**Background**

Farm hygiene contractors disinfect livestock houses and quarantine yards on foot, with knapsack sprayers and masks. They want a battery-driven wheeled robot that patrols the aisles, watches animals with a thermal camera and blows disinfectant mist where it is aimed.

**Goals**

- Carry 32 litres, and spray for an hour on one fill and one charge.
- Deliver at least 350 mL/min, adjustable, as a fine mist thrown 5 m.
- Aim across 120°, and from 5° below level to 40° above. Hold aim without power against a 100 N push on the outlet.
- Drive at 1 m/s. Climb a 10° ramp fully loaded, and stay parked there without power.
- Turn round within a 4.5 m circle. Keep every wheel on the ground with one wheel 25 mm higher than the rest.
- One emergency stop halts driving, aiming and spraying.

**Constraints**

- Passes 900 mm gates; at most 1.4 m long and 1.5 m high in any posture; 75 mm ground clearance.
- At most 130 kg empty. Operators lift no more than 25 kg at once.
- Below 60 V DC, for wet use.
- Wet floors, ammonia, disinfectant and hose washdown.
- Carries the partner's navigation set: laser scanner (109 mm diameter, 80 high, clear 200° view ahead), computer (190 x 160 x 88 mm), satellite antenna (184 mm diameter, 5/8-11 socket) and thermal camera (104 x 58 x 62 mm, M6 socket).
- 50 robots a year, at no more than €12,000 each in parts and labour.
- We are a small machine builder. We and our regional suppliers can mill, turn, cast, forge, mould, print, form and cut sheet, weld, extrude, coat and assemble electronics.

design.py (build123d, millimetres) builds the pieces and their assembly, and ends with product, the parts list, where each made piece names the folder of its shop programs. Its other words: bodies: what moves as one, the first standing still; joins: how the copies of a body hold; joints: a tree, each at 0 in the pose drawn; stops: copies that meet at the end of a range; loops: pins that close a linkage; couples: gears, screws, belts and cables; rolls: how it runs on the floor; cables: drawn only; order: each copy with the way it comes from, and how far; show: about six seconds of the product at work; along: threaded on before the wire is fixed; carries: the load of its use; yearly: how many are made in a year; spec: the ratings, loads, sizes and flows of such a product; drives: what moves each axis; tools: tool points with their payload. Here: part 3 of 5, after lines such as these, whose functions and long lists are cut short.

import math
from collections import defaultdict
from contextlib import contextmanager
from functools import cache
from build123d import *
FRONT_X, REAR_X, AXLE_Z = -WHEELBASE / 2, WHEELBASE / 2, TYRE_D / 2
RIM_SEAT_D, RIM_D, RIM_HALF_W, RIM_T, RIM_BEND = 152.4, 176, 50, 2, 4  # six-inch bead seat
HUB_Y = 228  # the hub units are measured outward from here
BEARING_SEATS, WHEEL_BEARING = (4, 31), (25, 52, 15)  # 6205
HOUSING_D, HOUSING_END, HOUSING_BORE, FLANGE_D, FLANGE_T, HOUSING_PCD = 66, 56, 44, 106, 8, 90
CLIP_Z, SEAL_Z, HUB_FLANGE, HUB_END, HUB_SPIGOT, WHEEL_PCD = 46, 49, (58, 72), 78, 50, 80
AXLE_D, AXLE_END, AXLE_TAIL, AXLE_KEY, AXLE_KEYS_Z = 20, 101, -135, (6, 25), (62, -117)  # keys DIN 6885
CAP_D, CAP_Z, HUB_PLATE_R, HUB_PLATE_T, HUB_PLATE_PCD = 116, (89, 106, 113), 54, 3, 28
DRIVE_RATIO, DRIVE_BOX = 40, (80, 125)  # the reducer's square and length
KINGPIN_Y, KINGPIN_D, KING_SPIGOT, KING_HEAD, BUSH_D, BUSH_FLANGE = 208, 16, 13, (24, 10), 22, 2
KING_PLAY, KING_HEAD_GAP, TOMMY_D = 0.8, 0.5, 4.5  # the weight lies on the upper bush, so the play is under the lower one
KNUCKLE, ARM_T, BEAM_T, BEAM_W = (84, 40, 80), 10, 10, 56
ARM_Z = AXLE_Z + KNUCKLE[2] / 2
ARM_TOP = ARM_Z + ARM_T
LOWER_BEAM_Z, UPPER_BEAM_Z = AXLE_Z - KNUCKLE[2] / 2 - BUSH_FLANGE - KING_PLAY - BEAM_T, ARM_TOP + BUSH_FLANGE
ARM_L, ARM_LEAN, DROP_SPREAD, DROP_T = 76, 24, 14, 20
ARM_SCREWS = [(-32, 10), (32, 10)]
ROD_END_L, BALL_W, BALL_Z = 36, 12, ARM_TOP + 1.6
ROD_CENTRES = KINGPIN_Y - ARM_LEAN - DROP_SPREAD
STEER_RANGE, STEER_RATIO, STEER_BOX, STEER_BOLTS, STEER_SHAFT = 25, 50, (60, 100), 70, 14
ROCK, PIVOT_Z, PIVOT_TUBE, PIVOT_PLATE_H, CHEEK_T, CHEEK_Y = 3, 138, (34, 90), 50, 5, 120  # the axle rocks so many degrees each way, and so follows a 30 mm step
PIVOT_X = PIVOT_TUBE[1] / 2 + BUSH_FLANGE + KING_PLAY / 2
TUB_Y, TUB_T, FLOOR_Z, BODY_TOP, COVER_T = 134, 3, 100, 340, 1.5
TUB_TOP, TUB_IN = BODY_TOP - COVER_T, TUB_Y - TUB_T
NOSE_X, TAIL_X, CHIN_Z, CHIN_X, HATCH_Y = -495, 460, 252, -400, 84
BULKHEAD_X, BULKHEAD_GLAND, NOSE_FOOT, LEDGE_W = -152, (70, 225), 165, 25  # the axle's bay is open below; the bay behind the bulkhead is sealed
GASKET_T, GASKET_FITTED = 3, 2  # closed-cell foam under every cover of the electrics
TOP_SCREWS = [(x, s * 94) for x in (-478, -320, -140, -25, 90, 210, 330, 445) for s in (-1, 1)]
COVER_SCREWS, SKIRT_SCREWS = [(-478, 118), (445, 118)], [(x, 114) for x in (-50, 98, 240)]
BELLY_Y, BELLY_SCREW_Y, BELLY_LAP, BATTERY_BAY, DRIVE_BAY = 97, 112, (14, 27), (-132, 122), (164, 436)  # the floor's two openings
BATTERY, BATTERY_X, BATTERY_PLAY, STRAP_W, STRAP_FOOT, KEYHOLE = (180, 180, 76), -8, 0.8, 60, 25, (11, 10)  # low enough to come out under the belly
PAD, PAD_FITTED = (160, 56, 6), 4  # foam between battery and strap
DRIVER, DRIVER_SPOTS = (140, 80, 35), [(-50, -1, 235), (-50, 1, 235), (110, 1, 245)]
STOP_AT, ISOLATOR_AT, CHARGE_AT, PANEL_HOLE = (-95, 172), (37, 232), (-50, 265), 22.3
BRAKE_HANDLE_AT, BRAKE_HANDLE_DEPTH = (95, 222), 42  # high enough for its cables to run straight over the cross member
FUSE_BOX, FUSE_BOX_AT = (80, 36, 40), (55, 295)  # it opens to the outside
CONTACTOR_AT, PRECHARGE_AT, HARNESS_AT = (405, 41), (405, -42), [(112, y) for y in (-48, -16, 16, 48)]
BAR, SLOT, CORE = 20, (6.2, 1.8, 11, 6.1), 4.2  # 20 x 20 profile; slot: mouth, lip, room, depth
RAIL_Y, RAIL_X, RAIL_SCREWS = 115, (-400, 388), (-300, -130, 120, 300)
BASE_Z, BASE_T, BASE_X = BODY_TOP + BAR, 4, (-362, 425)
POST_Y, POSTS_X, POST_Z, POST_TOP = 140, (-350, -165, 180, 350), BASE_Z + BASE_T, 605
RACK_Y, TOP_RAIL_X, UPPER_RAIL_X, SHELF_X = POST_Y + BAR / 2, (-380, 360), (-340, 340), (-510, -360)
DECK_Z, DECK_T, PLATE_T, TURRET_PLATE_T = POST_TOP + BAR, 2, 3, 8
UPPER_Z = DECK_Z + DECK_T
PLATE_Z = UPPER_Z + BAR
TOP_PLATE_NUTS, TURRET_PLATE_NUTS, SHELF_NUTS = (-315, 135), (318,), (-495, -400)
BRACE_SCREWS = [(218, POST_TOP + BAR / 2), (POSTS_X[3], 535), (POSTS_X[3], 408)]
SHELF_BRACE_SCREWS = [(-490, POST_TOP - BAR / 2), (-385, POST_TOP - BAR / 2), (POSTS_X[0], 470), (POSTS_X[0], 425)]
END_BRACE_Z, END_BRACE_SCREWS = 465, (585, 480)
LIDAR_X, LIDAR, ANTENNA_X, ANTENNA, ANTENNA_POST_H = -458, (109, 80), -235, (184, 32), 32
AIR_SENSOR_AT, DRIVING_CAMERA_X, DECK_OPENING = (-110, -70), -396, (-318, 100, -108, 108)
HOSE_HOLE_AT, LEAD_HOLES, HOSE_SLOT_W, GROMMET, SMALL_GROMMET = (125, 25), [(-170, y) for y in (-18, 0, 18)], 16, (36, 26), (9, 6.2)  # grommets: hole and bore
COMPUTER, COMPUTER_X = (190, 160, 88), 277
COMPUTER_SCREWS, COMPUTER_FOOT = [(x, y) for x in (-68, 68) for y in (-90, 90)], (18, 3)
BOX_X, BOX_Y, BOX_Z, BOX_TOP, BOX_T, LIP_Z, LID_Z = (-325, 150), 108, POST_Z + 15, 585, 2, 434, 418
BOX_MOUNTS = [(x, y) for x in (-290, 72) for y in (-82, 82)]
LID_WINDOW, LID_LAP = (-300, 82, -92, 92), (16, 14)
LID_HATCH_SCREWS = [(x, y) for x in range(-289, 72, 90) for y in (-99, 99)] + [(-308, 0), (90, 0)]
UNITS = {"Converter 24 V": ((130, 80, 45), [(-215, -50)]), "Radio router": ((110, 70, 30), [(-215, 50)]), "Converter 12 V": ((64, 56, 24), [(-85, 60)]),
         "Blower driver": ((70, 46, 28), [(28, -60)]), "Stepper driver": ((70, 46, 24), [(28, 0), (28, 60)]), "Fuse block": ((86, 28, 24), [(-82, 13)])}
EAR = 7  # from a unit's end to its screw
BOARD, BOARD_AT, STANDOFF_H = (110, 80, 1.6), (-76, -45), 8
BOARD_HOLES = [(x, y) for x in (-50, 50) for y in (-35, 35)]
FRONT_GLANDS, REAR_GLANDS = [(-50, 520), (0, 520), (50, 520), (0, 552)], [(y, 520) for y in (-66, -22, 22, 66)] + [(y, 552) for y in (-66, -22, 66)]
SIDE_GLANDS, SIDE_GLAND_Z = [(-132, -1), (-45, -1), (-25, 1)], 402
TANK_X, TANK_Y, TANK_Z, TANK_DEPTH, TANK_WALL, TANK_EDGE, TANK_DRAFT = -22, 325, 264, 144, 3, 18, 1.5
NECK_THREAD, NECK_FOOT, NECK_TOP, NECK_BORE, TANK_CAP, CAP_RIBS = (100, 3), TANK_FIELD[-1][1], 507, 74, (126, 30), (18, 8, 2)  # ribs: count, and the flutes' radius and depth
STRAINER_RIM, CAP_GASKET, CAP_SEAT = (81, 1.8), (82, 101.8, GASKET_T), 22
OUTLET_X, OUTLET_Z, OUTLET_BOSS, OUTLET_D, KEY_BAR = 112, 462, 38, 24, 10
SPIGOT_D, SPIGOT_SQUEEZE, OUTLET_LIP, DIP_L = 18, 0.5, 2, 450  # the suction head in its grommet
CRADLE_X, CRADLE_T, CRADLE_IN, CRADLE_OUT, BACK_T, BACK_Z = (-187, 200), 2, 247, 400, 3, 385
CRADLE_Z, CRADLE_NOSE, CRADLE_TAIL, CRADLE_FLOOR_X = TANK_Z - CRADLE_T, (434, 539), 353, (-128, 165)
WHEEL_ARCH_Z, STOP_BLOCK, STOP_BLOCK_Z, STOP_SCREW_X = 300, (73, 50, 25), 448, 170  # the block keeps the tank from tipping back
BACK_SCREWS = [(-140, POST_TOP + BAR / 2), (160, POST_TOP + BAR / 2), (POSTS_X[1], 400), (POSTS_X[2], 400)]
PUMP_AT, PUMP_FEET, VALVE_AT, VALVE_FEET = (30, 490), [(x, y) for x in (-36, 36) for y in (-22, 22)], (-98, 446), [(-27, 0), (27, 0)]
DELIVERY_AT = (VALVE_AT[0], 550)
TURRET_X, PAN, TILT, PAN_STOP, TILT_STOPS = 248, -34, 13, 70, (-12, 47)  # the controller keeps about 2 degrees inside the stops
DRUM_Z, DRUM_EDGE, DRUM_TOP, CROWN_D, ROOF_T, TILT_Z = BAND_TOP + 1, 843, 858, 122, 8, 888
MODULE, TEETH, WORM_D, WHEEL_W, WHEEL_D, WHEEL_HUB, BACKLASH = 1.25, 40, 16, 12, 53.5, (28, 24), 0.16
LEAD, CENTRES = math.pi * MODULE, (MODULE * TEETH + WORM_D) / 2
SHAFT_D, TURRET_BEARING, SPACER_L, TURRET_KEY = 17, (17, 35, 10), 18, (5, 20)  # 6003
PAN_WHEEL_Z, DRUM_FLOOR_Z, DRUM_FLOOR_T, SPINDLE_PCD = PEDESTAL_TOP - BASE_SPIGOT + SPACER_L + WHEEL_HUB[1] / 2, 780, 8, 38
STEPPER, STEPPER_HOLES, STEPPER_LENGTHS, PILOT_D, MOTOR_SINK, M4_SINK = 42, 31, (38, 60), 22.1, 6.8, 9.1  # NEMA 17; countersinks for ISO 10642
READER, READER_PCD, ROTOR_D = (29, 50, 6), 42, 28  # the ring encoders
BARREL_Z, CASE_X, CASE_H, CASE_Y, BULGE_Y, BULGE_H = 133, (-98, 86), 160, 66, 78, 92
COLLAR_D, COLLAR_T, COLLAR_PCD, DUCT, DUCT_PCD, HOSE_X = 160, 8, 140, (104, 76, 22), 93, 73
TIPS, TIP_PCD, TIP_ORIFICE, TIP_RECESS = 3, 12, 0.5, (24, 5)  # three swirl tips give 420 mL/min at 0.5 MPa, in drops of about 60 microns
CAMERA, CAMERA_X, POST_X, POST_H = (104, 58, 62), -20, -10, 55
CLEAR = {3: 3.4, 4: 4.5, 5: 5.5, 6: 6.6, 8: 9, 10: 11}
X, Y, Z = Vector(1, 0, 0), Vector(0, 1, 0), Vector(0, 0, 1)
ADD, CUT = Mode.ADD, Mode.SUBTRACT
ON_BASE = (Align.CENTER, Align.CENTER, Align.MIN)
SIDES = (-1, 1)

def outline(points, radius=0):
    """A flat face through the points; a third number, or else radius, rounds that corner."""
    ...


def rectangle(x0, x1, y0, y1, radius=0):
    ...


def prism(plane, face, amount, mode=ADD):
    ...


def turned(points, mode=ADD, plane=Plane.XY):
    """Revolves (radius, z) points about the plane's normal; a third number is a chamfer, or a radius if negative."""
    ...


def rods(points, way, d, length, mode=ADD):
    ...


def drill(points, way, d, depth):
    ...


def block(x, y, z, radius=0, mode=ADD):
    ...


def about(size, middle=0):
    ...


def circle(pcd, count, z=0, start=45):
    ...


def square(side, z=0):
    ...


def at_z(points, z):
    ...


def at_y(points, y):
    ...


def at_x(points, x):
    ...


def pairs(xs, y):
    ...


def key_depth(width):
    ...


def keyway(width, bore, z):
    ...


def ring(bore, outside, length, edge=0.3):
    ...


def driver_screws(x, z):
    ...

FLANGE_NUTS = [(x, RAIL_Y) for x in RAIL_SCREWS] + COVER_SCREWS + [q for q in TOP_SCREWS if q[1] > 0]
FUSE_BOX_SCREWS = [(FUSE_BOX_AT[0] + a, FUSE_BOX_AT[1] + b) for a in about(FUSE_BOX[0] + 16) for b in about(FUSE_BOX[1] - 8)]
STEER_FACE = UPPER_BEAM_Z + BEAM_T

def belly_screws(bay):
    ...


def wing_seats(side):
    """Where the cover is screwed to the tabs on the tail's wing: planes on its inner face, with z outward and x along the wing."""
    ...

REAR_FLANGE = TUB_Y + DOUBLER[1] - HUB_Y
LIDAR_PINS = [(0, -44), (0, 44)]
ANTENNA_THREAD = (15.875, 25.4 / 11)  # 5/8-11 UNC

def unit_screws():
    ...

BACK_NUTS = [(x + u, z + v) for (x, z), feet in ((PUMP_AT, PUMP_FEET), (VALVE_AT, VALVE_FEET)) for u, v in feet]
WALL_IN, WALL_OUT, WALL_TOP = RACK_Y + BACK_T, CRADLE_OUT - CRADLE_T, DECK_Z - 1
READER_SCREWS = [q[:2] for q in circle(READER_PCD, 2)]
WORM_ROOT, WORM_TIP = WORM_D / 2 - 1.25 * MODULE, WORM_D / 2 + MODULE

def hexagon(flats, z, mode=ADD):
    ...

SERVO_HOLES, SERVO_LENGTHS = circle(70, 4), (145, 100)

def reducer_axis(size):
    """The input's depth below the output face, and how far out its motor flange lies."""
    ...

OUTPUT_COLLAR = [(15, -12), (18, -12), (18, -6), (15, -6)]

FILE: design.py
def make_steering_output():
    shoulder, r = STEER_FACE - ARM_TOP, STEER_SHAFT / 2
    with BuildPart() as p:
        turned([(0, reducer_axis(STEER_BOX)[0] - 10), (15, reducer_axis(STEER_BOX)[0] - 10), *OUTPUT_COLLAR, (15, 5), (11, 5), (11, shoulder), (r - 0.01, shoulder), (r - 0.01, shoulder + DROP_T - 0.5, 0.5), (0, shoulder + DROP_T - 0.5)])
        block((0, r + 2), about(4.98), (shoulder, shoulder + DROP_T - 1))
        drill([(0, 0, shoulder + DROP_T)], -Z, 5, 14)
    return p.part


def make_rod_end():
    with BuildPart() as p:
        rods([(0, 0, -4.5)], Z, 24, 9)
        rods([(10.5, 0, 0)], X, 12.5, ROD_END_L - 10.5)
        Sphere(8.05, mode=CUT)
        drill([(ROD_END_L, 0, 0)], -X, 8, 16)
    return p.part


def make_rod_end_ball():
    with BuildPart() as p:
        Sphere(8)
        Box(20, 20, BALL_W, mode=Mode.INTERSECT)
        drill([(0, 0, -7)], Z, 8.05, 14)
    return p.part


BATTERY_PLUG_H = 62


def make_battery():
    with BuildPart() as p:
        Box(*BATTERY, align=ON_BASE)
        fillet(p.edges(), 5)
        block((-BATTERY[0] / 2 - 16, -BATTERY[0] / 2), (40, 84), (24, BATTERY_PLUG_H), 3)  # the keyed plug in its socket
    return p.part


def make_battery_pad():
    with BuildPart() as p:
        Box(*PAD, align=ON_BASE)
    return p.part


def make_servo_driver():
    l, w, h = DRIVER
    with BuildPart() as p:
        block(about(l), about(w), (0, h - 8), 3)
        block(about(l - 30), (w / 2 - 18, w / 2 - 4), (h - 8, h))
        drill(at_z(driver_screws(0, 0), 0), Z, 4, 10)
    return p.part


def make_unit(size):
    """A cased module with cooling ribs, a row of plug-in terminals and two screw ears."""
    l, w, h = size
    with BuildPart() as p:
        block(about(l + 4 * EAR), about(w / 2), (0, 3), 3)
        block(about(l), about(w), (0, h), 2)
        for y in (-w / 4, 0, w / 4):
            block(about(l - 30, -10), about(3, y), (h - 4, h), mode=CUT)
        block((l / 2 - 14, l / 2 - 3), about(w - 12), (h, h + 8))
        drill([(s * (l / 2 + EAR), 0, 0) for s in SIDES], Z, CLEAR[4], 3)
    return p.part


def make_switchgear(height, radius, *minus):
    with BuildPart() as p:
        block(about(22), about(80), (0, 4), 4)
        block(about(2 * radius if radius > 20 else 26), about(52), (0, height), radius - 2)
        rods(at_z([(0, -12), (0, 12), *minus], height), Z, 7, 10)
        drill([(0, s * 34, 0) for s in SIDES], Z, CLEAR[4], 4)
    return p.part


def make_panel_part(head, height, depth):
    """A 22 mm panel device with its M22 x 1.5 neck."""
    with BuildPart() as p:
        turned([(0, -depth), (9.5, -depth), (9.5, -16), (11, -16), (11, 0), (14.5, 0), (14.5, 5), (9, 5), (9, height / 2 + 2), (head / 2, height / 2 + 2), (head / 2, height, -height / 4), (0, height)])
    return p.part


def make_brake_handle():
    """A sprung pull handle with an M22 x 1.5 neck; its two Bowden cables leave at the back."""
    with BuildPart() as p:
        turned([(0, -BRAKE_HANDLE_DEPTH), (9.5, -BRAKE_HANDLE_DEPTH), (9.5, -16), (11, -16), (11, 0), (14.5, 0), (14.5, 5), (5, 5), (5, 34), (0, 34)])
        rods([(-36, 0, 34)], X, 14, 72)
    return p.part


def make_isolator():
    """Its body and two studs lie behind the panel, at z < 0; the key's neck, M22 x 1.5, goes through it."""
    with BuildPart() as p:
        block(about(48), about(48), (-40, 0), 8)
        turned([(0, 0), (11, 0), (11, 11), (8, 11), (8, 17, 1), (0, 17)])
        rods([(0, s * 12, -40) for s in SIDES], -Z, 8, 10)
    return p.part


def make_fuse_box():
    """Its flange lies on z = 0; the lid on it opens to the outside."""
    l, w, depth = FUSE_BOX
    with BuildPart() as p:
        block(about(l + 28), about(w + 12), (0, 3), 5)
        block(about(l), about(w), (-depth, 7), 4)
        drill([(y - FUSE_BOX_AT[0], z - FUSE_BOX_AT[1], 0) for y, z in FUSE_BOX_SCREWS], Z, CLEAR[4], 3)
    return p.part


def make_thumb_screw():
    with BuildPart() as p:
        turned([(0, -55), (2.5, -55, 0.6), (2.5, 0), (6, 0), (6, 6), (10, 6, 0.5), (10, 12, 1), (0, 12)])
    return p.part


def make_rubber_mount():
    with BuildPart() as p:
        rods([(0, 0, 0)], Z, 20, BOX_Z - POST_Z)
        drill([(0, 0, 0)], Z, 5, 7)
        drill([(0, 0, BOX_Z - POST_Z)], -Z, 5, 7)
    return p.part


def make_computer():
    l, w, h = COMPUTER
    with BuildPart() as p:
        prism(Plane.XZ.offset(-w / 2), rectangle(*about(l), 0, h, 16), w)
        fillet(p.edges().filter_by(Axis.Y, reverse=True), 6)
        prism(Plane.XZ.offset(w / 2 - 4), rectangle(*about(l - 36), 22, h - 20, 4), 4, CUT)
        for x, y in COMPUTER_SCREWS[1::2]:
            block(about(COMPUTER_FOOT[0], x), about(2 * y + COMPUTER_FOOT[0]), (0, COMPUTER_FOOT[1]), 4)
        drill(at_z(COMPUTER_SCREWS, 0), Z, CLEAR[5], COMPUTER_FOOT[1])
    return p.part


COMPUTER_SOCKETS = [(x, 42) for x in (-52, -26, 0, 26, 52)]


def make_computer_panel():
    l, w, h = COMPUTER
    with BuildPart() as p:
        prism(Plane.XZ.offset(w / 2 - 4), rectangle(*about(l - 36), 22, h - 20, 4), 2)
        rods(at_y(COMPUTER_SOCKETS, 2 - w / 2), -Y, 14, 10)
        drill(at_y(COMPUTER_SOCKETS, -8 - w / 2), Y, 9, 5)
    return p.part


LIDAR_WINDOW = (16, 60)


def make_lidar():
    r, (low, high) = LIDAR[0] / 2, LIDAR_WINDOW
    with BuildPart() as p:
        turned([(0, 0), (r, 0, 1), (r, low), (r - 6, low), (r - 6, high), (r, high), (r, LIDAR[1], -7), (0, LIDAR[1])])
        rods(at_z(LIDAR_PINS, 0), -Z, 4, PLATE_T)
        drill([(0, 0, 0)], Z, 6, 12)
    return p.part


def make_antenna():
    r, h = ANTENNA[0] / 2, ANTENNA[1]
    with BuildPart() as p:
        turned([(0, 0), (r - 3, 0, -4), (r, h, -7), (0, h + 3)])
        drill([(0, 0, 0)], Z, ANTENNA_THREAD[0], 20)
    return p.part


def make_air_sensor():
    louvres = [q for z in (8, 18, 28) for q in ((16, z), (28, z - 2), (28, z), (16, z + 5))]
    with BuildPart() as p:
        turned([(0, 0), (16, 0), *louvres, (16, 38), (28, 36), (28, 38), (14, 44), (0, 44)])
        drill([(0, 0, 0)], Z, 6, 12)
    return p.part


LENS_DEPTH, LENS_HEIGHT, THERMAL_LENS = 7, 0.54, 38


def make_camera(size, foot, lens):
    """It looks along +x; its M6 socket is at the origin."""
    l, w, h = size
    with BuildPart() as p:
        prism(Plane.YZ.offset(-l / 2 - foot), rectangle(*about(w), 0, h, 3), l)
        turned([(0, -LENS_DEPTH), (lens / 2 - 4, -LENS_DEPTH), (lens / 2, 0), (0, 0)], CUT, Plane((l / 2 - foot, 0, LENS_HEIGHT * h), z_dir=X))
        drill([(0, 0, 0)], Z, 6, 11)
    return p.part


def make_lens(d):
    with BuildPart() as p:
        turned([(0, 0), (d / 2, 0), (d / 2, 0.5), (d / 4, 1.7, -d), (0, 1.7)])
    return p.part


PUMP_PORT = (48, -62, 31)


def make_pump():
    x, y, z = PUMP_PORT
    with BuildPart() as p:
        block(about(88), about(60), (0, 5), 8)
        block(about(30), about(50), (5, 12))
        rods([(0, -40, z + 2)], Y, 52, 105)
        prism(Plane.XZ.offset(40), rectangle(*about(58), *about(56, z + 1), 10), 44)
        rods([(0, y, z)], X, 11, x)  # barb for the 10 mm suction hose
        rods([(0, y, z)], -X, 15, x)  # push-in socket for 8 mm tube
        drill([(x, y, z)], -X, 7, 22)
        drill([(-x, y, z)], X, 8, 22)
        drill(at_z(PUMP_FEET, 0), Z, CLEAR[4], 5)
    return p.part


VALVE_PORTS = [((0, -18), X, 8), ((0, 0), -Y, 8), ((0, 0), Y, 6)]


def make_valve():
    """Push-in sockets, level with the pump's: two inlets for 8 mm tube and an outlet for 6 mm."""
    z = PUMP_PORT[2]
    with BuildPart() as p:
        block(about(66), about(20), (0, 5), 4)
        block(about(40), about(56), (0, z + 11), 3)
        block(about(30), about(30), (z + 11, z + 41), 4)
        for at, way, d in VALVE_PORTS:
            rods([(*at, z)], way, d + 7, 40)
        for at, way, d in VALVE_PORTS:
            drill([(*at, z)], way, d, 40)
        drill(at_z(VALVE_FEET, 0), Z, CLEAR[4], 5)
    return p.part


def make_outlet_grommet():
    r, bore = OUTLET_D / 2, SPIGOT_D / 2 - SPIGOT_SQUEEZE
    with BuildPart() as p:
        turned([(bore, OUTLET_LIP), (r + 3, OUTLET_LIP), (r + 3, 0), (r, 0), (r, -TANK_WALL), (r + 0.8, -TANK_WALL), (r - 1, -TANK_WALL - 3), (bore, -TANK_WALL - 3)])
    return p.part


def make_suction_head():
    """An elbow that stays in the tank, with its dip tube, foot filter and the plug of a quick coupling."""
    r, barb = SPIGOT_D / 2, -OUTLET_LIP - TANK_WALL - 3.4
    with BuildPart() as p:
        rods([(0, 0, 0)], Z, 23, 16)
        turned([(0, 0), (r, 0), (r, barb), (r + 0.4, barb), (6, barb - 10), (6, 30 - DIP_L), (8, 28 - DIP_L), (8, -DIP_L), (0, -DIP_L)])
        rods([(0, 0, 8)], Y, 11, 36)
        drill([(0, 0, -DIP_L)], Z, 8, DIP_L + 12.5)
        drill([(0, 0, 8)], Y, 7, 36)
    return p.part


COUPLING_END = 64


def make_hose_coupling():
    """The coupling's socket, along z from the dip tube's axis, with its thumb latch and hose barb."""
    with BuildPart() as p:
        turned([(5.5, 20), (9, 20, 1), (9, 44, 2), (5.5, 44), (5.5, COUPLING_END, 0.8), (3.5, COUPLING_END), (3.5, 36), (5.5, 36)])
        block((8, 12), about(10), (22, 32), 1)
    return p.part


def make_strainer():
    r, rim, t = NECK_BORE / 2 - 1, STRAINER_RIM[0] / 2, STRAINER_RIM[1]
    with BuildPart() as p:
        turned([(0, -60), (r - 6, -60), (r, 0), (rim, 0), (rim, t), (r - 1.5, t), (r - 7.4, -58.5), (0, -58.5)])
        drill(circle(38, 8, -60) + [(0, 0, -60)], Z, 11, 2)  # these hold a fine mesh
    return p.part


def make_stepper(length):
    """NEMA 17; the shaft points up from z = 0."""
    with BuildPart() as p:
        Box(STEPPER, STEPPER, length, align=(Align.CENTER, Align.CENTER, Align.MAX))
        chamfer(p.edges().filter_by(Axis.Z), 4)
        rods([(0, 0, 0)], Z, 22, 2)
        drill([(0, 0, 2)], -Z, 5.2, 22.2)
        drill([(0, 0, -7.9)], -Z, 12.2, 6.2)
        drill(square(STEPPER_HOLES), -Z, 3, 6)
    return p.part


def make_stepper_shaft():
    with BuildPart() as p:
        rods([(0, 0, -20)], Z, 4.98, 44)
        rods([(0, 0, -8)], -Z, 12, 6)
        block((2, 3), about(6), (2, 24), mode=CUT)
    return p.part


def make_worm_wheel():
    """A throated wheel: each gap is cut by the worm's thread as it stands in five planes across the face. A gap lies on -x."""
    (d, h), w, pitch, step = WHEEL_HUB, WHEEL_W / 2, MODULE * TEETH / 2, 360 / TEETH
    throat = CENTRES - pitch - MODULE

    def gap(z):
        def half_width(r, side):
            """The angle of the flank at this radius: the furthest that the thread's flank reaches while the two roll."""
            reach = []
            for a in (k / 200 for k in range(-110, 111)):
                u = CENTRES - r * math.cos(a)
                if (rho := math.hypot(u, z)) <= WORM_TIP + 0.4:
                    flank = LEAD / 4 + BACKLASH / 2 - (rho - WORM_D / 2) * math.tan(math.radians(20))
                    reach.append(side * a - (side * (r * math.sin(a) + LEAD * math.atan2(z, u) / math.tau) - flank) / pitch)
            return side * max(reach)

        root = CENTRES - math.sqrt((WORM_TIP + 0.3) ** 2 - z ** 2)
        radii = [root + k * (WHEEL_D / 2 + 0.4 - root) / 4 for k in range(5)]
        rise, fall = ([Vector(-r * math.cos(a), r * math.sin(a), z) for r in radii for a in [half_width(r, side)]] for side in SIDES)
        return Wire.make_polygon(rise + fall[::-1])

    cutter = Solid.make_loft([gap(k * (w + 0.1) / 2) for k in range(-2, 3)], True)
    with BuildPart() as p:
        turned([(SHAFT_D / 2, -h / 2, 0.4), (d / 2, -h / 2, 0.5), (d / 2, -w), (WHEEL_D / 2, -w), (WHEEL_D / 2, w), (d / 2, w), (d / 2, h / 2, 0.5), (SHAFT_D / 2, h / 2, 0.4)])
        Torus(CENTRES, throat, mode=CUT)
        add([Rot(0, 0, k * step) * cutter for k in range(TEETH)], mode=CUT)
        keyway(TURRET_KEY[0], SHAFT_D, about(h))
    return p.part


def make_encoder_reader():
    blank = ring(*READER)
    with BuildPart() as p:
        add(blank)
        drill(at_z(READER_SCREWS, 0), Z, CLEAR[3], READER[2])
    return p.part


def make_dowel(size):
    d, length = size
    with BuildPart() as p:
        turned([(0, 0), (d / 2, 0, d / 10), (d / 2, length, d / 10), (0, length)])
    return p.part


def make_mist_tip():
    """Two ducts meet the swirl chamber at a tangent; the film leaves its orifice as a hollow cone."""
    with BuildPart() as p:
        hexagon(7, (0, 3.5))
        turned([(0, -5.5), (2.5, -5.5, 0.4), (2.5, 0), (3.3, 0), (3.3, TIP_RECESS[1], 1), (0, TIP_RECESS[1])])
        drill([(0, 0, -5.5)], Z, 3.4, 6)
        turned([(0, 1.5), (1.2, 1.5), (1.2, 2.8), (TIP_ORIFICE / 2, 4), (TIP_ORIFICE / 2, 4.4), (1.2, TIP_RECESS[1]), (0, TIP_RECESS[1])], CUT)
        for s in SIDES:
            drill([(0.8 * s, -1.1 * s, 0)], Vector(0, s, 2), 0.6, 2.4)
    return p.part


BLOWER_L = 104


def make_blower():
    """A 76 mm ducted fan; the motor hangs on three vanes. Air leaves along +z at z = 0."""
    r = DUCT[1] / 2
    with BuildPart() as p:
        turned([(r, 0), (DUCT[0] / 2, 0), (DUCT[0] / 2, -4), (r + 2, -4), (r + 2, 8 - BLOWER_L), (r + 4, -BLOWER_L), (r + 2.5, -BLOWER_L), (r, 8 - BLOWER_L)])
        turned([(0, -8), (8, -10), (17, -24), (17, -62), (2.1, -62), (2.1, -40), (0, -40)])
        for angle in (30, 150, 270):
            prism(Plane.XZ.rotated((0, 0, angle)).offset(-1), rectangle(15, r + 1, -56, -28), 2)
        drill(circle(DUCT_PCD, 4), -Z, CLEAR[4], 4)
    return p.part


def make_impeller():
    with BuildPart() as p:
        turned([(0, -41), (2, -41), (2, -62.3), (17, -62.3), (17, -84), (10, -95), (0, -98)])
        blade = Pos(0, 0, -74) * Rot(40, 0, 0) * Solid.make_box(21, 1.4, 20, Plane((15, -0.7, -10)))
        add([Rot(0, 0, 40 * k) * blade for k in range(9)])
    return p.part


HANDSET, HANDSET_LEAN, HANDSET_AT, HANDSET_TURN = (132, 46, 160), 14, (72, -112), -6
HANDSET_FACE = Plane.XZ.rotated((-HANDSET_LEAN, 0, 0))
GIMBALS, SCREEN = [(-35, 112), (35, 112)], (-34, 34, 26, 68)
HANDSET_BUTTONS = [(0, 90, 13, 2), (0, 148, 4, 1), (48, 36, 12, 2), (48, 58, 8, 1.5), (-48, 36, 8, 1.5), (-48, 58, 8, 1.5)]  # place, diameter, height


def make_transmitter():
    w, d, h = HANDSET
    with BuildPart() as p:
        prism(HANDSET_FACE, outline([(-w / 2, -20), (w / 2, -20), (w / 2, h - 22, 14), (w / 2 - 22, h, 16), (-w / 2 + 22, h, 16), (-w / 2, h - 22, 14)]), -d)
        fillet(p.faces().filter_by(HANDSET_FACE).edges(), 5)
        block(about(w - 30), (30, 66), (0, 50), 6)
        block(about(2 * w), about(2 * w), (-60, 0), mode=CUT)
        drill([HANDSET_FACE.from_local_coords((x, y, 0)) for x, y in GIMBALS], -HANDSET_FACE.z_dir, 46, 8)
        prism(HANDSET_FACE, rectangle(*SCREEN, 2), -3, CUT)
        rods([HANDSET_FACE.from_local_coords((x, h - 12, -2)) for x in (-40, -26, 26, 40)], HANDSET_FACE.z_dir + Z, 4, 20)
        for x, y, d, high in HANDSET_BUTTONS:
            rods([HANDSET_FACE.from_local_coords((x, y, -1))], HANDSET_FACE.z_dir, d, high + 1)
    return p.part


def make_gimbal():
    with BuildPart() as p:
        turned([(0, -8), (23, -8), (23, 1), (19, 1), (15, -4), (2, -2), (2, 14), (4.5, 14), (4.5, 24), (0, 24)])
    return p.part


def make_transmitter_screen():
    with BuildPart() as p:
        prism(Plane.XY, rectangle(*SCREEN, 2), -2)
    return p.part


def make_transmitter_grip():
    with BuildPart() as p:
        prism(Plane.YZ, rectangle(*about(104), *about(34), 14), 7)
        fillet(p.faces().sort_by(Axis.X)[-1].edges(), 5)
    return p.part


# ================================================================ Assembly, in the order in which it is built

PLACES, BODIES, JOINS, STEPS, GROUPS = defaultdict(list), {"chassis": []}, [], [[]], []
HOME, OVER = Location(), Rot(180, 0, 0)
STANDARDS = {"Cap": "ISO4762", "Button": "ISO7380", "Countersunk": "ISO10642", "Set": "ISO4026"}
SCREWS = {}


def at(origin, z=Z, x=None):
    return Location(Plane(origin, x_dir=x, z_dir=z))


def spot(frame, point=(0, 0, 0)):
    return [round(v, 4) for v in (frame * Pos(point)).position]


def way(frame, direction=Z):
    return [round(v, 6) for v in (frame * Pos(direction)).position - frame.position]


def copy(piece, body, place):
    PLACES[piece].append(place)
    name = f"{piece}-{len(PLACES[piece])}"
    BODIES.setdefault(body, []).append(name)
    return name


def step(names, source=Z, travel=150, **words):
    STEPS[-1].append({"put": names, **({} if "path" in words else {"from": list(source), "travel": travel}), **words})


def put(piece, body, place, source=None, travel=150, **words):
    """One copy, which comes along its own z axis unless a source is given."""
    name = copy(piece, body, place)
    step([name], way(place) if source is None else source, travel, **words)
    return name


def put_all(piece, body, places, source=None, travel=60):
    names = [copy(piece, body, place) for place in places]
    step(names, way(places[0]) if source is None else source, travel)
    return names


def screws(kind, d, length, body, points, head, frame=HOME, travel=None):
    """Screws whose heads bear at the points and look along head."""
    piece = f"{kind} screw M{d}x{length}"
    SCREWS[piece] = (kind, d, length)
    return put_all(piece, body, [frame * at(q, head) for q in points], travel=travel or length + 8)


@contextmanager
def aside(name, source=Z, travel=400, **words):
    """What is put inside is built as a group first."""
    STEPS.append([])
    yield
    GROUPS.append(name := f"{name} {len(GROUPS) + 1}")
    steps = STEPS.pop()
    STEPS[-1].append({"group": name, "steps": steps})
    step(["@" + name], source, travel, **words)


def join(how, first, *others):
    JOINS.extend([first, other, how] for other in others)


def bearing(piece, place, inner_body, outer_body, source=None, travel=80):
    rings = copy(f"{piece} inner", inner_body, place), copy(f"{piece} outer", outer_body, place)
    step(list(rings), way(place) if source is None else source, travel)
    return rings


def gland(body, place, wall):
    put("Cable gland", body, place, travel=40)
    put("Gland nut", body, place * Pos(0, 0, -wall) * OVER, travel=14)


def clinch(sheet, d, body, points, out, frame=HOME):
    """Self-clinching nuts, pressed into the face of a sheet that looks along out."""
    join("press", sheet, *put_all(f"Clinch nut M{d}", body, [frame * at(q, out) for q in points], travel=6))


def grommet(piece, sheet, body, place):
    join("snap", put(piece, body, place, travel=20), sheet)


def clamp(surface, body, place):
    join("glue", put("Cable clamp", body, place, travel=12), surface)

def slot_nuts(points, out, along, travel):
    return put_all("Slot nut", "chassis", [at(q, out, along) for q in points], along, travel)


SIDE_NAMES = {-1: "left", 1: "right"}
WHEEL_TURNS = {(FRONT_X, -1): 36, (FRONT_X, 1): 0, (REAR_X, -1): 0, (REAR_X, 1): 30}


def hub_frame(x, s):
    return at((x, s * HUB_Y, AXLE_Z), Y * s, X)


def wheel_name(x, s):
    return f"{'front' if x < 0 else 'rear'} {SIDE_NAMES[s]} wheel"


def hub_unit(x, s, carrier):
    """Housing, bearings, seal, axle and hub; the screws of the housing go in before the hub."""
    frame, wheel, end = hub_frame(x, s), wheel_name(x, s), "Front" if x < 0 else "Rear"
    spun, out = frame * Rot(0, 0, WHEEL_TURNS[x, s]), Y * s
    with aside("hub unit", out, 250):
        housing = put(f"{end} housing", carrier, frame)
        inboard = bearing("Wheel bearing", frame * Pos(0, 0, BEARING_SEATS[0]), wheel, carrier)
        between = frame * Pos(0, 0, BEARING_SEATS[0] + WHEEL_BEARING[2])
        put("Outer wheel spacer", carrier, between)
        put("Inner wheel spacer", wheel, between)
        outboard = bearing("Wheel bearing", frame * Pos(0, 0, BEARING_SEATS[1]), wheel, carrier)
        clip = put("Circlip", carrier, frame * Pos(0, 0, CLIP_Z))
        key = lambda z: put("Axle key", wheel, spun * Pos(AXLE_D / 2 - key_depth(AXLE_KEY[0]), 0, z), path=[way(spun, X * 4.5), way(spun, Z * math.copysign(60, z))])
        with aside("axle", -out, 260):
            shaft = put(f"{end} axle", wheel, spun)
            if x > 0:
                key(AXLE_KEYS_Z[1])
        key(AXLE_KEYS_Z[0])
        seal = put("Wheel seal", carrier, frame * Pos(0, 0, SEAL_Z))
    screws("Cap", 6, 20 if x < 0 else 30, carrier, circle(HOUSING_PCD, 4, FLANGE_T + REAR_FLANGE * (x > 0)), Z, frame)
    put("Wheel hub", wheel, spun)
    put("Washer M16", wheel, spun * Pos(0, 0, HUB_END))
    put("Shaft nut", wheel, spun * Pos(0, 0, HUB_END + 3))
    join("press", housing, seal)  # the outer rings slide in, H7, between shoulder and circlip
    join("press", shaft, inboard[0], outboard[0])
    join("snap", clip, housing)


def road_wheel(x, s):
    wheel, spun = wheel_name(x, s), hub_frame(x, s) * Rot(0, 0, WHEEL_TURNS[x, s])
    middle = spun * Pos(0, 0, HUB_FLANGE[1] + RIM_T)
    with aside("wheel", Y * s):
        tyre = put("Tyre", wheel, middle)
        join("press", tyre, put("Rim half", wheel, middle * OVER), put("Rim half", wheel, middle))
    screws("Cap", 10, 16, wheel, circle(WHEEL_PCD, 4, RIM_T), Z, middle)
    put("Hub cap", wheel, spun)
    put("Hub plate", wheel, spun * Pos(0, 0, CAP_Z[2]))
    screws("Button", 4, 10, wheel, circle(HUB_PLATE_PCD, 3, CAP_Z[2] + HUB_PLATE_T, 60), Z, spun)
    return [wheel, tyre]


def motor_frame(reducer, size, plug):
    """The motor's flange on a reducer, with its plug looking along plug."""
    z, x = reducer_axis(size)
    axis = Vector(way(reducer, X))
    return at(spot(reducer, (x, 0, z)), axis, plug.cross(axis))


def servo(piece, carrier, rotor, frame, length):
    step([copy(piece, carrier, frame), copy(piece + " shaft", rotor, frame)], way(frame), 50)
    screws("Cap", 5, 20, carrier, [(a, b, 8) for a, b, _ in SERVO_HOLES], Z, frame, length + 30)


def fitted_side(s):
    with aside("side plate", Y * s):
        plate = put(f"Side plate {SIDE_NAMES[s]}", "chassis", HOME)
        clinch(plate, 5, "chassis", [(x, s * u, TUB_TOP - TUB_T) for x, u in FLANGE_NUTS], -Z)
        clinch(plate, 5, "chassis", at_y(SKIRT_SCREWS, s * TUB_IN), Y * -s)
        join("weld", plate, put("Doubler", "chassis", at((REAR_X, s * TUB_Y, AXLE_Z), Y * s, X)))
    return plate


# Metal screws and nuts without a nylon insert or a second nut go in with medium threadlocker.

# ---- Tub, welded and then powder-coated
floor = put("Floor pan", "chassis", HOME)
clinch(floor, 5, "chassis", at_z(belly_screws(BATTERY_BAY) + belly_screws(DRIVE_BAY), FLOOR_Z + TUB_T), Z)
left = fitted_side(-1)
spans = [put(piece, "chassis", place, Y, 300) for piece, place in (
    ("Nose plate", HOME), ("Front pivot plate", Pos(FRONT_X - PIVOT_X - BEAM_T, 0, PIVOT_Z)), ("Rear pivot plate", Pos(FRONT_X + PIVOT_X, 0, PIVOT_Z)), ("Cross member", HOME))]
right = fitted_side(1)
with aside("tail", X, 150):
    tail = put("Tail plate", "chassis", HOME)
    clinch(tail, 4, "chassis", at_x(FUSE_BOX_SCREWS, TAIL_X - TUB_T), -X)
    join("weld", tail, *[put("Cover tab", "chassis", Location(seat), -X, 40) for s in SIDES for seat in wing_seats(s)])
ledges = put_all("Ledge", "chassis", [Pos(x, 0, TUB_TOP - TUB_T) for x in (BULKHEAD_X, TAIL_X - TUB_T - LEDGE_W)])
for plate in (left, right):
    join("weld", plate, floor, tail, *spans, *ledges)
join("weld", floor, tail, spans[-1], ledges[0])
join("weld", tail, ledges[1])

# ---- Rear drives
DRIVES = {s: at((REAR_X, s * TUB_IN, AXLE_Z), Y * s, -X) for s in SIDES}
DRIVE_MOTORS = {s: motor_frame(DRIVES[s], DRIVE_BOX, Z) for s in SIDES}
for s in SIDES:
    rotor, wheel = f"{SIDE_NAMES[s]} drive rotor", wheel_name(REAR_X, s)
    output = at((REAR_X, s * TUB_IN, AXLE_Z), Y * s, X) * Rot(0, 0, WHEEL_TURNS[REAR_X, s])
    parts = [copy("Drive reducer", "chassis", DRIVES[s]), copy("Drive reducer input", rotor, DRIVE_MOTORS[s]), copy("Drive reducer output", wheel, output)]
    step(parts, path=[[0, -8 * s, 0], [-300, 0, 0], [0, -57 * s, 0], [0, 0, -250]])  # through the battery's opening
    hub_unit(REAR_X, s, "chassis")
for s in SIDES:
    servo("Drive motor", "chassis", f"{SIDE_NAMES[s]} drive rotor", DRIVE_MOTORS[s], SERVO_LENGTHS[0])

# ---- Front axle, a weldment that rocks on a third kingpin, and the steering on it; a stand carries it until that pin goes in
AXLE, PIVOT = "front axle", Pos(FRONT_X, 0, PIVOT_Z)
with aside("axle frame", -Z, 200):
    lower = put("Lower beam", AXLE, Pos(FRONT_X, 0, LOWER_BEAM_Z))
    cheeks = put_all("Axle cheek", AXLE, [Pos(FRONT_X + x, 0, 0) for x in (-BEAM_W / 2, BEAM_W / 2 - CHEEK_T)])
    tube, upper = put("Pivot tube", AXLE, PIVOT, X), put("Upper beam", AXLE, Pos(FRONT_X, 0, UPPER_BEAM_Z))
    for cheek in cheeks:
        join("weld", cheek, lower, upper, tube)
    join("press", tube, *[put("Kingpin bush", AXLE, PIVOT * at((s * PIVOT_TUBE[1] / 2, 0, 0), X * s), travel=40) for s in SIDES])
STEERING = at((FRONT_X, 0, STEER_FACE), -Z, X)
STEER_MOTOR = motor_frame(STEERING, STEER_BOX, Y)
put("Drop arm", "drop arm", Pos(FRONT_X, 0, ARM_TOP - DROP_T), path=[[66, 0, 0], [0, 0, 250]])
for s in SIDES:
    knuckle, rod, king = f"{SIDE_NAMES[s]} knuckle", f"{SIDE_NAMES[s]} tie rod", Pos(FRONT_X, s * KINGPIN_Y, 0)
    with aside("knuckle", Y * s):
        block_ = put("Knuckle", knuckle, king * Pos(0, 0, AXLE_Z) * Rot(0, 0, 90 + 90 * s))
        put("Steering arm", knuckle, king * (Pos(0, 0, ARM_Z) if s < 0 else Pos(0, 0, ARM_TOP) * OVER), Z)
        screws("Cap", 6, 20, knuckle, [(x, -s * y, ARM_TOP) for x, y in ARM_SCREWS], Z, king)
        join("press", block_, put("Kingpin bush", knuckle, king * Pos(0, 0, ARM_TOP)), put("Kingpin bush", knuckle, king * Pos(0, 0, AXLE_Z - KNUCKLE[2] / 2) * OVER))
    put("Kingpin", AXLE, king * Pos(0, 0, STEER_FACE + KING_HEAD_GAP))
    put("Washer M12", AXLE, king * Pos(0, 0, LOWER_BEAM_Z) * OVER, travel=30)
    put("Kingpin nut", AXLE, king * Pos(0, 0, LOWER_BEAM_Z - 2.5) * OVER, travel=30)
    pins = [((FRONT_X + ARM_L, s * DROP_SPREAD), "drop arm", s), ((FRONT_X + ARM_L, s * (KINGPIN_Y - ARM_LEAN)), knuckle, -s)]
    for q, body, _ in pins:
        put("Washer M8", body, Pos(*q, ARM_TOP), travel=40)
    with aside("tie rod", path=[[0, 0, 2], [0, 300 * s, 0]]):
        put("Tie rod", rod, at((FRONT_X + ARM_L, s * (DROP_SPREAD + ROD_CENTRES / 2), BALL_Z + BALL_W / 2), Y, Z))
        for q, body, toward in pins:
            eye = at((*q, BALL_Z + BALL_W / 2), Z, Y * toward)
            put("Lock nut M8", rod, eye * at((ROD_END_L, 0, 0), X), Y * -toward, 20)
            step([copy("Rod end", rod, eye), copy("Rod end ball", body, eye)], Y * -toward, 40)
    for q, body, _ in pins:
        screws("Cap", 8, 25, body, [(*q, BALL_Z + BALL_W)], Z)
    hub_unit(FRONT_X, s, knuckle)
with aside("steering drive", Z, 200):
    step([copy("Steering reducer", AXLE, STEERING), copy("Steering reducer input", "steering rotor", STEER_MOTOR), copy("Steering reducer output", "drop arm", STEERING)])
    servo("Steering motor", AXLE, "steering rotor", STEER_MOTOR, SERVO_LENGTHS[1])
screws("Cap", 5, 16, AXLE, square(STEER_BOLTS, -8), -Z, STEERING)
put("Shaft washer", "drop arm", Pos(FRONT_X, 0, ARM_TOP - DROP_T - 3), X, 120)
screws("Cap", 5, 12, "drop arm", [(FRONT_X, 0, ARM_TOP - DROP_T - 3)], -Z, travel=100)
put("Kingpin", "chassis", PIVOT * at((-PIVOT_X - BEAM_T - KING_HEAD_GAP, 0, 0), -X))
put("Washer M12", "chassis", PIVOT * at((PIVOT_X + BEAM_T, 0, 0), X), travel=30)
put("Kingpin nut", "chassis", PIVOT * at((PIVOT_X + BEAM_T + 2.5, 0, 0), X), travel=30)
gland("chassis", at((BULKHEAD_X, *BULKHEAD_GLAND), -X), TUB_T)

# ---- Drivers, which go in through the battery's opening, and the switches on the tail
for x, s, z in DRIVER_SPOTS:
    put("Servo driver", "chassis", at((x, s * TUB_IN, z), Y * -s, X * s), path=[[0, -60 * s, 0], [BATTERY_X - x, 0, 0], [0, 0, -250]])
    screws("Button", 4, 10, "chassis", at_y(driver_screws(x, z), s * TUB_Y), Y * s)
put("Isolator", "chassis", at((TAIL_X - TUB_T, *ISOLATOR_AT), X, Z), path=[[-45, 0, 0], [0, 0, 200]])
put("Panel nut", "chassis", at((TAIL_X, *ISOLATOR_AT), X), travel=30)
for piece, q in (("Stop button", STOP_AT), ("Charging socket", CHARGE_AT), ("Brake handle", BRAKE_HANDLE_AT)):
    put(piece, "chassis", at((TAIL_X, *q), X, Y))
    put("Panel nut", "chassis", at((TAIL_X - TUB_T, *q), -X), path=[[-56, 0, 0], [0, -20 - q[0], 0], [0, 0, -250]])
put("Fuse box", "chassis", at((TAIL_X, *FUSE_BOX_AT), X, Y))
screws("Button", 4, 10, "chassis", at_x(FUSE_BOX_SCREWS, TAIL_X + 3), X)

# ---- Covers, rails and wheels
LID_TOP = BODY_TOP + GASKET_FITTED
with aside("top cover"):
    top_cover = put("Top cover", "chassis", Pos(0, 0, LID_TOP - COVER_T))
    join("glue", top_cover, put("Top gasket", "chassis", Pos(0, 0, LID_TOP - COVER_T - GASKET_T), -Z, 20))
    for q in HARNESS_AT:
        gland("chassis", Pos(*q, LID_TOP), COVER_T)
screws("Button", 5, 10, "chassis", at_z(TOP_SCREWS, LID_TOP), Z)
for s in SIDES:
    put(f"Side cover {SIDE_NAMES[s]}", "chassis", HOME, path=[[0, 20 * s, 0], [0, 0, 5], [0, 250 * s, 60]])
    screws("Button", 5, 8, "chassis", [(x, s * u, BODY_TOP) for x, u in COVER_SCREWS], Z)
    screws("Button", 5, 8, "chassis", at_y(SKIRT_SCREWS, s * (TUB_Y + COVER_T)), Y * s)
    for seat in wing_seats(s):
        screws("Button", 4, 8, "chassis", [(0, 0, COVER_T)], Z, Location(seat))
    rail = put("Chassis rail", "chassis", Pos(0, s * RAIL_Y, BODY_TOP + BAR / 2))
    join("press", rail, *[put("End cap", "chassis", at((x, s * RAIL_Y, BODY_TOP + BAR / 2), X * k, Z), travel=30) for x, k in zip(RAIL_X, SIDES)])
WHEELS = [road_wheel(x, s) for x in (FRONT_X, REAR_X) for s in SIDES]

# ---- Rack
CROSS_CLAMPS = [(40, 132), (VALVE_AT[0], -132)]
with aside("rack base"):
    base = put("Base plate", "chassis", Pos(0, 0, BASE_Z))
    clinch(base, 5, "chassis", [(COMPUTER_X + x, y, BASE_Z) for x, y in COMPUTER_SCREWS], -Z)
    for q in CROSS_CLAMPS:
        clamp(base, "chassis", at((*q, POST_Z), Z, Y))
    put_all("Post", "chassis", [at((x, y, POST_Z), X, Z) for x, y in pairs(POSTS_X, POST_Y)], Z)
    screws("Button", 5, 16, "chassis", at_z(pairs(POSTS_X, POST_Y), BASE_Z), -Z)
    put_all("Rubber mount", "chassis", [Pos(*q, POST_Z) for q in BOX_MOUNTS])
    screws("Button", 5, 10, "chassis", at_z(BOX_MOUNTS, BASE_Z), -Z)
screws("Button", 5, 35, "chassis", at_z(pairs(RAIL_SCREWS, RAIL_Y), POST_Z), Z)
step([copy(piece, "chassis", Pos(COMPUTER_X, 0, POST_Z)) for piece in ("Computer", "Computer panel")], X, 300)
screws("Button", 5, 10, "chassis", [(COMPUTER_X + x, y, POST_Z + COMPUTER_FOOT[1]) for x, y in COMPUTER_SCREWS], Z)
CORNER_SCREWS = [(k * x, z) for k in SIDES for x, z in BRACE_SCREWS]
on_posts = lambda points: [q for q in points if q[0] in POSTS_X]
on_rails = lambda points: [q for q in points if q[0] not in POSTS_X]
for s in SIDES:
    inner = s * (RACK_Y - BAR)
    slot_nuts(at_y(on_posts(CORNER_SCREWS + BACK_SCREWS), s * RACK_Y), Y * s, Z, 230)
    slot_nuts(at_y(on_posts(SHELF_BRACE_SCREWS), inner), Y * -s, Z, 230)
    slot_nuts([(TOP_RAIL_X[1], s * POST_Y, z) for z in END_BRACE_SCREWS], X, Z, 230)
    with aside("shelf arm", -X, 200):
        put("Shelf rail", "chassis", Pos(0, s * POST_Y, POST_TOP - BAR / 2))
        slot_nuts(at_y(on_rails(SHELF_BRACE_SCREWS), inner), Y * -s, -X, 160)
        slot_nuts([(x, s * POST_Y, POST_TOP) for x in SHELF_NUTS], Z, -X, 160)
        put("Shelf brace", "chassis", Pos(0, inner + PLATE_T * (s < 0), 0), Y * -s, 40)
        screws("Button", 5, 8, "chassis", at_y(on_rails(SHELF_BRACE_SCREWS), inner - s * PLATE_T), Y * -s)
    screws("Button", 5, 8, "chassis", at_y(on_posts(SHELF_BRACE_SCREWS), inner - s * PLATE_T), Y * -s)

# ---- Control box
BOX_FLOOR = BOX_Z + BOX_T


def by_hatch(place, travel):
    """The way of a small part to its place in the control box."""
    x, y, _ = spot(place, (0, 0, travel))
    return {"path": [way(place, Z * travel), [sum(LID_WINDOW[:2]) / 2 - x, -y, 0], [0, 0, 250]]}


with aside("control box"):
    tray = put("Box tray", "chassis", HOME)
    board_holes = [(BOARD_AT[0] + u, BOARD_AT[1] + v) for u, v in BOARD_HOLES]
    join("press", tray, *put_all("Standoff", "chassis", [Pos(*q, BOX_Z) for q in board_holes], -Z, 20))
    clinch(tray, 4, "chassis", at_z(unit_screws(), BOX_Z), -Z)
    with aside("lid", travel=250):
        lid = put("Box lid", "chassis", HOME)
        clinch(lid, 4, "chassis", at_z(LID_HATCH_SCREWS, BOX_TOP - COVER_T), -Z)
    join("weld", tray, lid)
    for q in HARNESS_AT:
        put("Cable gland", "chassis", Pos(*q, BOX_FLOOR), **by_hatch(Pos(*q, BOX_FLOOR), 40))
        put("Gland nut", "chassis", Pos(*q, BOX_Z) * OVER, travel=14)
    ends = [at((x, *q), X * k) for x, k, places in ((BOX_X[0], -1, FRONT_GLANDS), (BOX_X[1], 1, REAR_GLANDS)) for q in places]
    for place in ends + [at((x, s * BOX_Y, SIDE_GLAND_Z), Y * s, X) for x, s in SIDE_GLANDS]:
        inside = place * Pos(0, 0, -BOX_T) * OVER
        put("Cable gland", "chassis", place, travel=40)
        put("Gland nut", "chassis", inside, **by_hatch(inside, 14))
    for piece, (_, places) in UNITS.items():
        put_all(piece, "chassis", [Pos(*q, BOX_FLOOR) for q in places], travel=220)
    screws("Button", 4, 8, "chassis", at_z(unit_screws(), BOX_FLOOR + 3), Z)
    put("Sprayer board", "chassis", Pos(*BOARD_AT, BOX_Z + STANDOFF_H), travel=220)
    screws("Button", 3, 6, "chassis", at_z(board_holes, BOX_Z + STANDOFF_H + BOARD[2]), Z)
screws("Button", 5, 8, "chassis", at_z(BOX_MOUNTS, BOX_FLOOR), Z)
for x in (-62, 70):
    clamp(lid, "chassis", at((x, -BOX_Y - COVER_T, DELIVERY_AT[1]), -Y, X))

# ---- Top rails, deck, braces and sensors
for s in SIDES:
    with aside("top rail"):
        put("Top rail", "chassis", Pos(0, s * POST_Y, POST_TOP + BAR / 2))
        slot_nuts(at_y(on_rails(CORNER_SCREWS + BACK_SCREWS), s * RACK_Y), Y * s, X, 620)
        slot_nuts([(x, s * POST_Y, DECK_Z) for x in TOP_PLATE_NUTS + TURRET_PLATE_NUTS], Z, X, 720)
    put("Corner brace", "chassis", Pos(0, s * RACK_Y + PLATE_T * (s > 0), 0), Y * s, 60)
    put("Corner brace", "chassis", Pos(0, s * RACK_Y - PLATE_T * (s < 0), 0) * Rot(0, 0, 180), Y * s, 60)
    screws("Button", 5, 8, "chassis", at_y(CORNER_SCREWS, s * (RACK_Y + PLATE_T)), Y * s)
put("End brace", "chassis", Pos(TOP_RAIL_X[1], 0, 0) * Rot(0, 0, 90), X)
screws("Button", 5, 8, "chassis", [(TOP_RAIL_X[1] + PLATE_T, s * POST_Y, z) for s in SIDES for z in END_BRACE_SCREWS], X)
LIDAR_CLAMP = (-369, -34)
with aside("deck"):
    deck = put("Deck", "chassis", Pos(0, 0, DECK_Z))
    grommet("Deck grommet", deck, "chassis", Pos(*HOSE_HOLE_AT, UPPER_Z))
    clamp(deck, "chassis", at((*LIDAR_CLAMP, DECK_Z), -Z, Y))
screws("Button", 5, 35, "chassis", at_z(pairs(POSTS_X[::3], POST_Y), UPPER_Z), Z)
put_all("Upper rail", "chassis", [Pos(0, s * POST_Y, UPPER_Z + BAR / 2) for s in SIDES])
with aside("box hatch", travel=150):
    join("glue", put("Box hatch", "chassis", Pos(0, 0, BOX_TOP + GASKET_FITTED)), put("Box gasket", "chassis", Pos(0, 0, BOX_TOP + GASKET_FITTED - GASKET_T), -Z, 20))
screws("Button", 4, 8, "chassis", at_z(LID_HATCH_SCREWS, BOX_TOP + GASKET_FITTED + COVER_T), Z)
PLATE_TOP, SHELF_TOP = PLATE_Z + PLATE_T, POST_TOP + PLATE_T
with aside("sensor plate"):
    top_plate = put("Top plate", "chassis", Pos(0, 0, PLATE_Z))
    grommet("Plate grommet", top_plate, "chassis", Pos(*HOSE_HOLE_AT, PLATE_TOP))
    for q in LEAD_HOLES:
        grommet("Roof grommet", top_plate, "chassis", Pos(*q, PLATE_TOP))
    put("Antenna post", "chassis", Pos(ANTENNA_X, 0, PLATE_TOP))
    screws("Cap", 8, 16, "chassis", [(ANTENNA_X, 0, PLATE_Z)], -Z)
    put("Air sensor", "chassis", Pos(*AIR_SENSOR_AT, PLATE_TOP))
    screws("Button", 6, 12, "chassis", [(*AIR_SENSOR_AT, PLATE_Z)], -Z)
screws("Button", 5, 30, "chassis", at_z(pairs(TOP_PLATE_NUTS, POST_Y), PLATE_TOP), Z)
screws("Cap", 5, 55, "chassis", at_z(pairs(POSTS_X[1:2], POST_Y), PLATE_TOP), Z)
put("Antenna", "chassis", Pos(ANTENNA_X, 0, PLATE_TOP + ANTENNA_POST_H))
put("Lidar shelf", "chassis", Pos(0, 0, POST_TOP))
screws("Button", 5, 8, "chassis", at_z(pairs(SHELF_NUTS, POST_Y), SHELF_TOP), Z)
step([copy(piece, "chassis", Pos(LIDAR_X, 0, SHELF_TOP + z)) for piece, z in (("Lidar", 0), ("Lidar window", LIDAR_WINDOW[0]))])
screws("Button", 6, 12, "chassis", [(LIDAR_X, 0, POST_TOP)], -Z)
hanger = Pos(DRIVING_CAMERA_X, 0, POST_TOP) * Rot(0, 180, 0)
with aside("driving camera", -Z, 40):
    put("Camera post", "chassis", hanger)
    put("Driving camera", "chassis", hanger * Pos(0, 0, POST_H), travel=40)
screws("Button", 6, 12, "chassis", [(DRIVING_CAMERA_X, 0, SHELF_TOP)], Z)

# ---- Cradles, pumps and tanks
TANKS = {s: Pos(TANK_X, s * TANK_Y, TANK_Z) * Rot(0, 0, 90 + 90 * s) for s in SIDES}
on_back = lambda s, q: at((q[0], s * WALL_IN, q[1]), Y * s, X * -s)
for s in SIDES:
    upright = lambda u, t: Pos(0, s * u + t * (s > 0), 0)
    across = lambda x: Pos(x + CRADLE_T * (s < 0), 0, 0) * Rot(0, 0, 90 * s)
    with aside("cradle", path=[[0, 12 * s, 0], [0, 60 * s, 120], [0, 300 * s, 0]]):
        web = put("Cradle web", "chassis", upright(CRADLE_IN, CRADLE_T))
        stop = Vector(STOP_SCREW_X, s * CRADLE_IN, STOP_BLOCK_Z + STOP_BLOCK[2] / 2)
        clinch(web, 5, "chassis", [stop], Y * -s)
        shelf = put("Cradle floor", "chassis", Pos(0, s * (CRADLE_IN + CRADLE_T + WALL_OUT) / 2, CRADLE_Z), Y * s)
        key = put("Cradle key", "chassis", Pos(TANK_X, s * TANK_Y, TANK_Z))
        walls = put("Cradle front wall", "chassis", across(CRADLE_X[0]), -X), put("Cradle rear wall", "chassis", across(CRADLE_X[1] - CRADLE_T), X)
        with aside("back", Y * -s, 150):
            back = put("Cradle back", "chassis", upright(RACK_Y, BACK_T))
            clinch(back, 4, "chassis", at_y(BACK_NUTS if s < 0 else BACK_NUTS[:len(PUMP_FEET)], s * RACK_Y), Y * -s)
        outer = put("Cradle truss", "chassis", upright(WALL_OUT, CRADLE_T), Y * s)
        join("weld", shelf, web, key, outer)
        for wall in walls:
            join("weld", wall, web, back, outer)
        for piece, q, feet in [("Pump", PUMP_AT, PUMP_FEET)] + [("Solenoid valve", VALVE_AT, VALVE_FEET)] * (s < 0):
            put(piece, "chassis", on_back(s, q), Z, 260)
            screws("Button", 4, 10, "chassis", at_z(feet, 5), Z, on_back(s, q))
        if s < 0:
            grommet("Plate grommet", back, "chassis", on_back(s, DELIVERY_AT))
    screws("Button", 5, 8, "chassis", at_y(BACK_SCREWS, s * WALL_IN), Y * s)
    tank = put("Tank", "chassis", TANKS[s], path=[[0, 0, 14], [22, 0, 0], [0, 0, 520]])
    join("rests", tank, shelf)
    put("Stop block", "chassis", Pos(CRADLE_X[1] - CRADLE_T, stop.Y + s * (CRADLE_T + STOP_BLOCK[1] / 2), stop.Z), Y * s)
    put("Thumb screw", "chassis", at(stop + Y * s * (CRADLE_T + STOP_BLOCK[1]), Y * s), travel=70)
    outlet = put("Outlet grommet", "chassis", TANKS[s] * Pos(OUTLET_X, 0, OUTLET_Z), travel=20)
    join("snap", outlet, tank)
    elbow = TANKS[s] * Pos(OUTLET_X, 0, OUTLET_Z + OUTLET_LIP)
    step([head := copy("Suction head", "chassis", elbow), copy("Hose coupling", "chassis", elbow * at((0, 0, 8), Y, Z))], Z, 480)
    join("snap", head, outlet)
    put("Filler strainer", "chassis", TANKS[s] * Pos(0, 0, NECK_TOP))
    with aside("tank cap", travel=150):
        put("Tank cap", "chassis", TANKS[s] * Pos(0, 0, NECK_TOP + GASKET_FITTED - CAP_SEAT))
        put("Cap gasket", "chassis", TANKS[s] * Pos(0, 0, NECK_TOP + GASKET_FITTED - GASKET_T), -Z, 40)

# ---- Turret
FIXED = Pos(TURRET_X, 0, 0)
PANNED = FIXED * Rot(0, 0, PAN)
HEAD = PANNED * Pos(0, 0, TILT_Z)
TILTED = HEAD * Rot(0, -TILT, 0)
SPRAYER = TILTED * Pos(0, 0, BARREL_Z)
PAN_WHEEL, TILT_WHEEL = PANNED * Pos(0, 0, PAN_WHEEL_Z), TILTED * at((0, 0, 0), Y, X)
PAN_WORM, TILT_WORM = FIXED * at((0, CENTRES, PAN_WHEEL_Z), -X, -Y), HEAD * Pos(-CENTRES, 0, 0)
ACROSS = Vector(way(HEAD, Y))


def worm_turn(frame, wheel):
    """The worm's frame, turned so that a groove meets the wheel's nearest tooth."""
    teeth = [(frame.inverse() * wheel * Pos(q)).position for q in circle(MODULE * TEETH, TEETH, 0, 180 / TEETH)]
    return frame * Rot(0, 0, -360 * min(teeth, key=lambda q: q.length).Z / LEAD)


PAN_SPUN, TILT_SPUN = worm_turn(PAN_WORM, PAN_WHEEL), worm_turn(TILT_WORM, TILT_WHEEL)
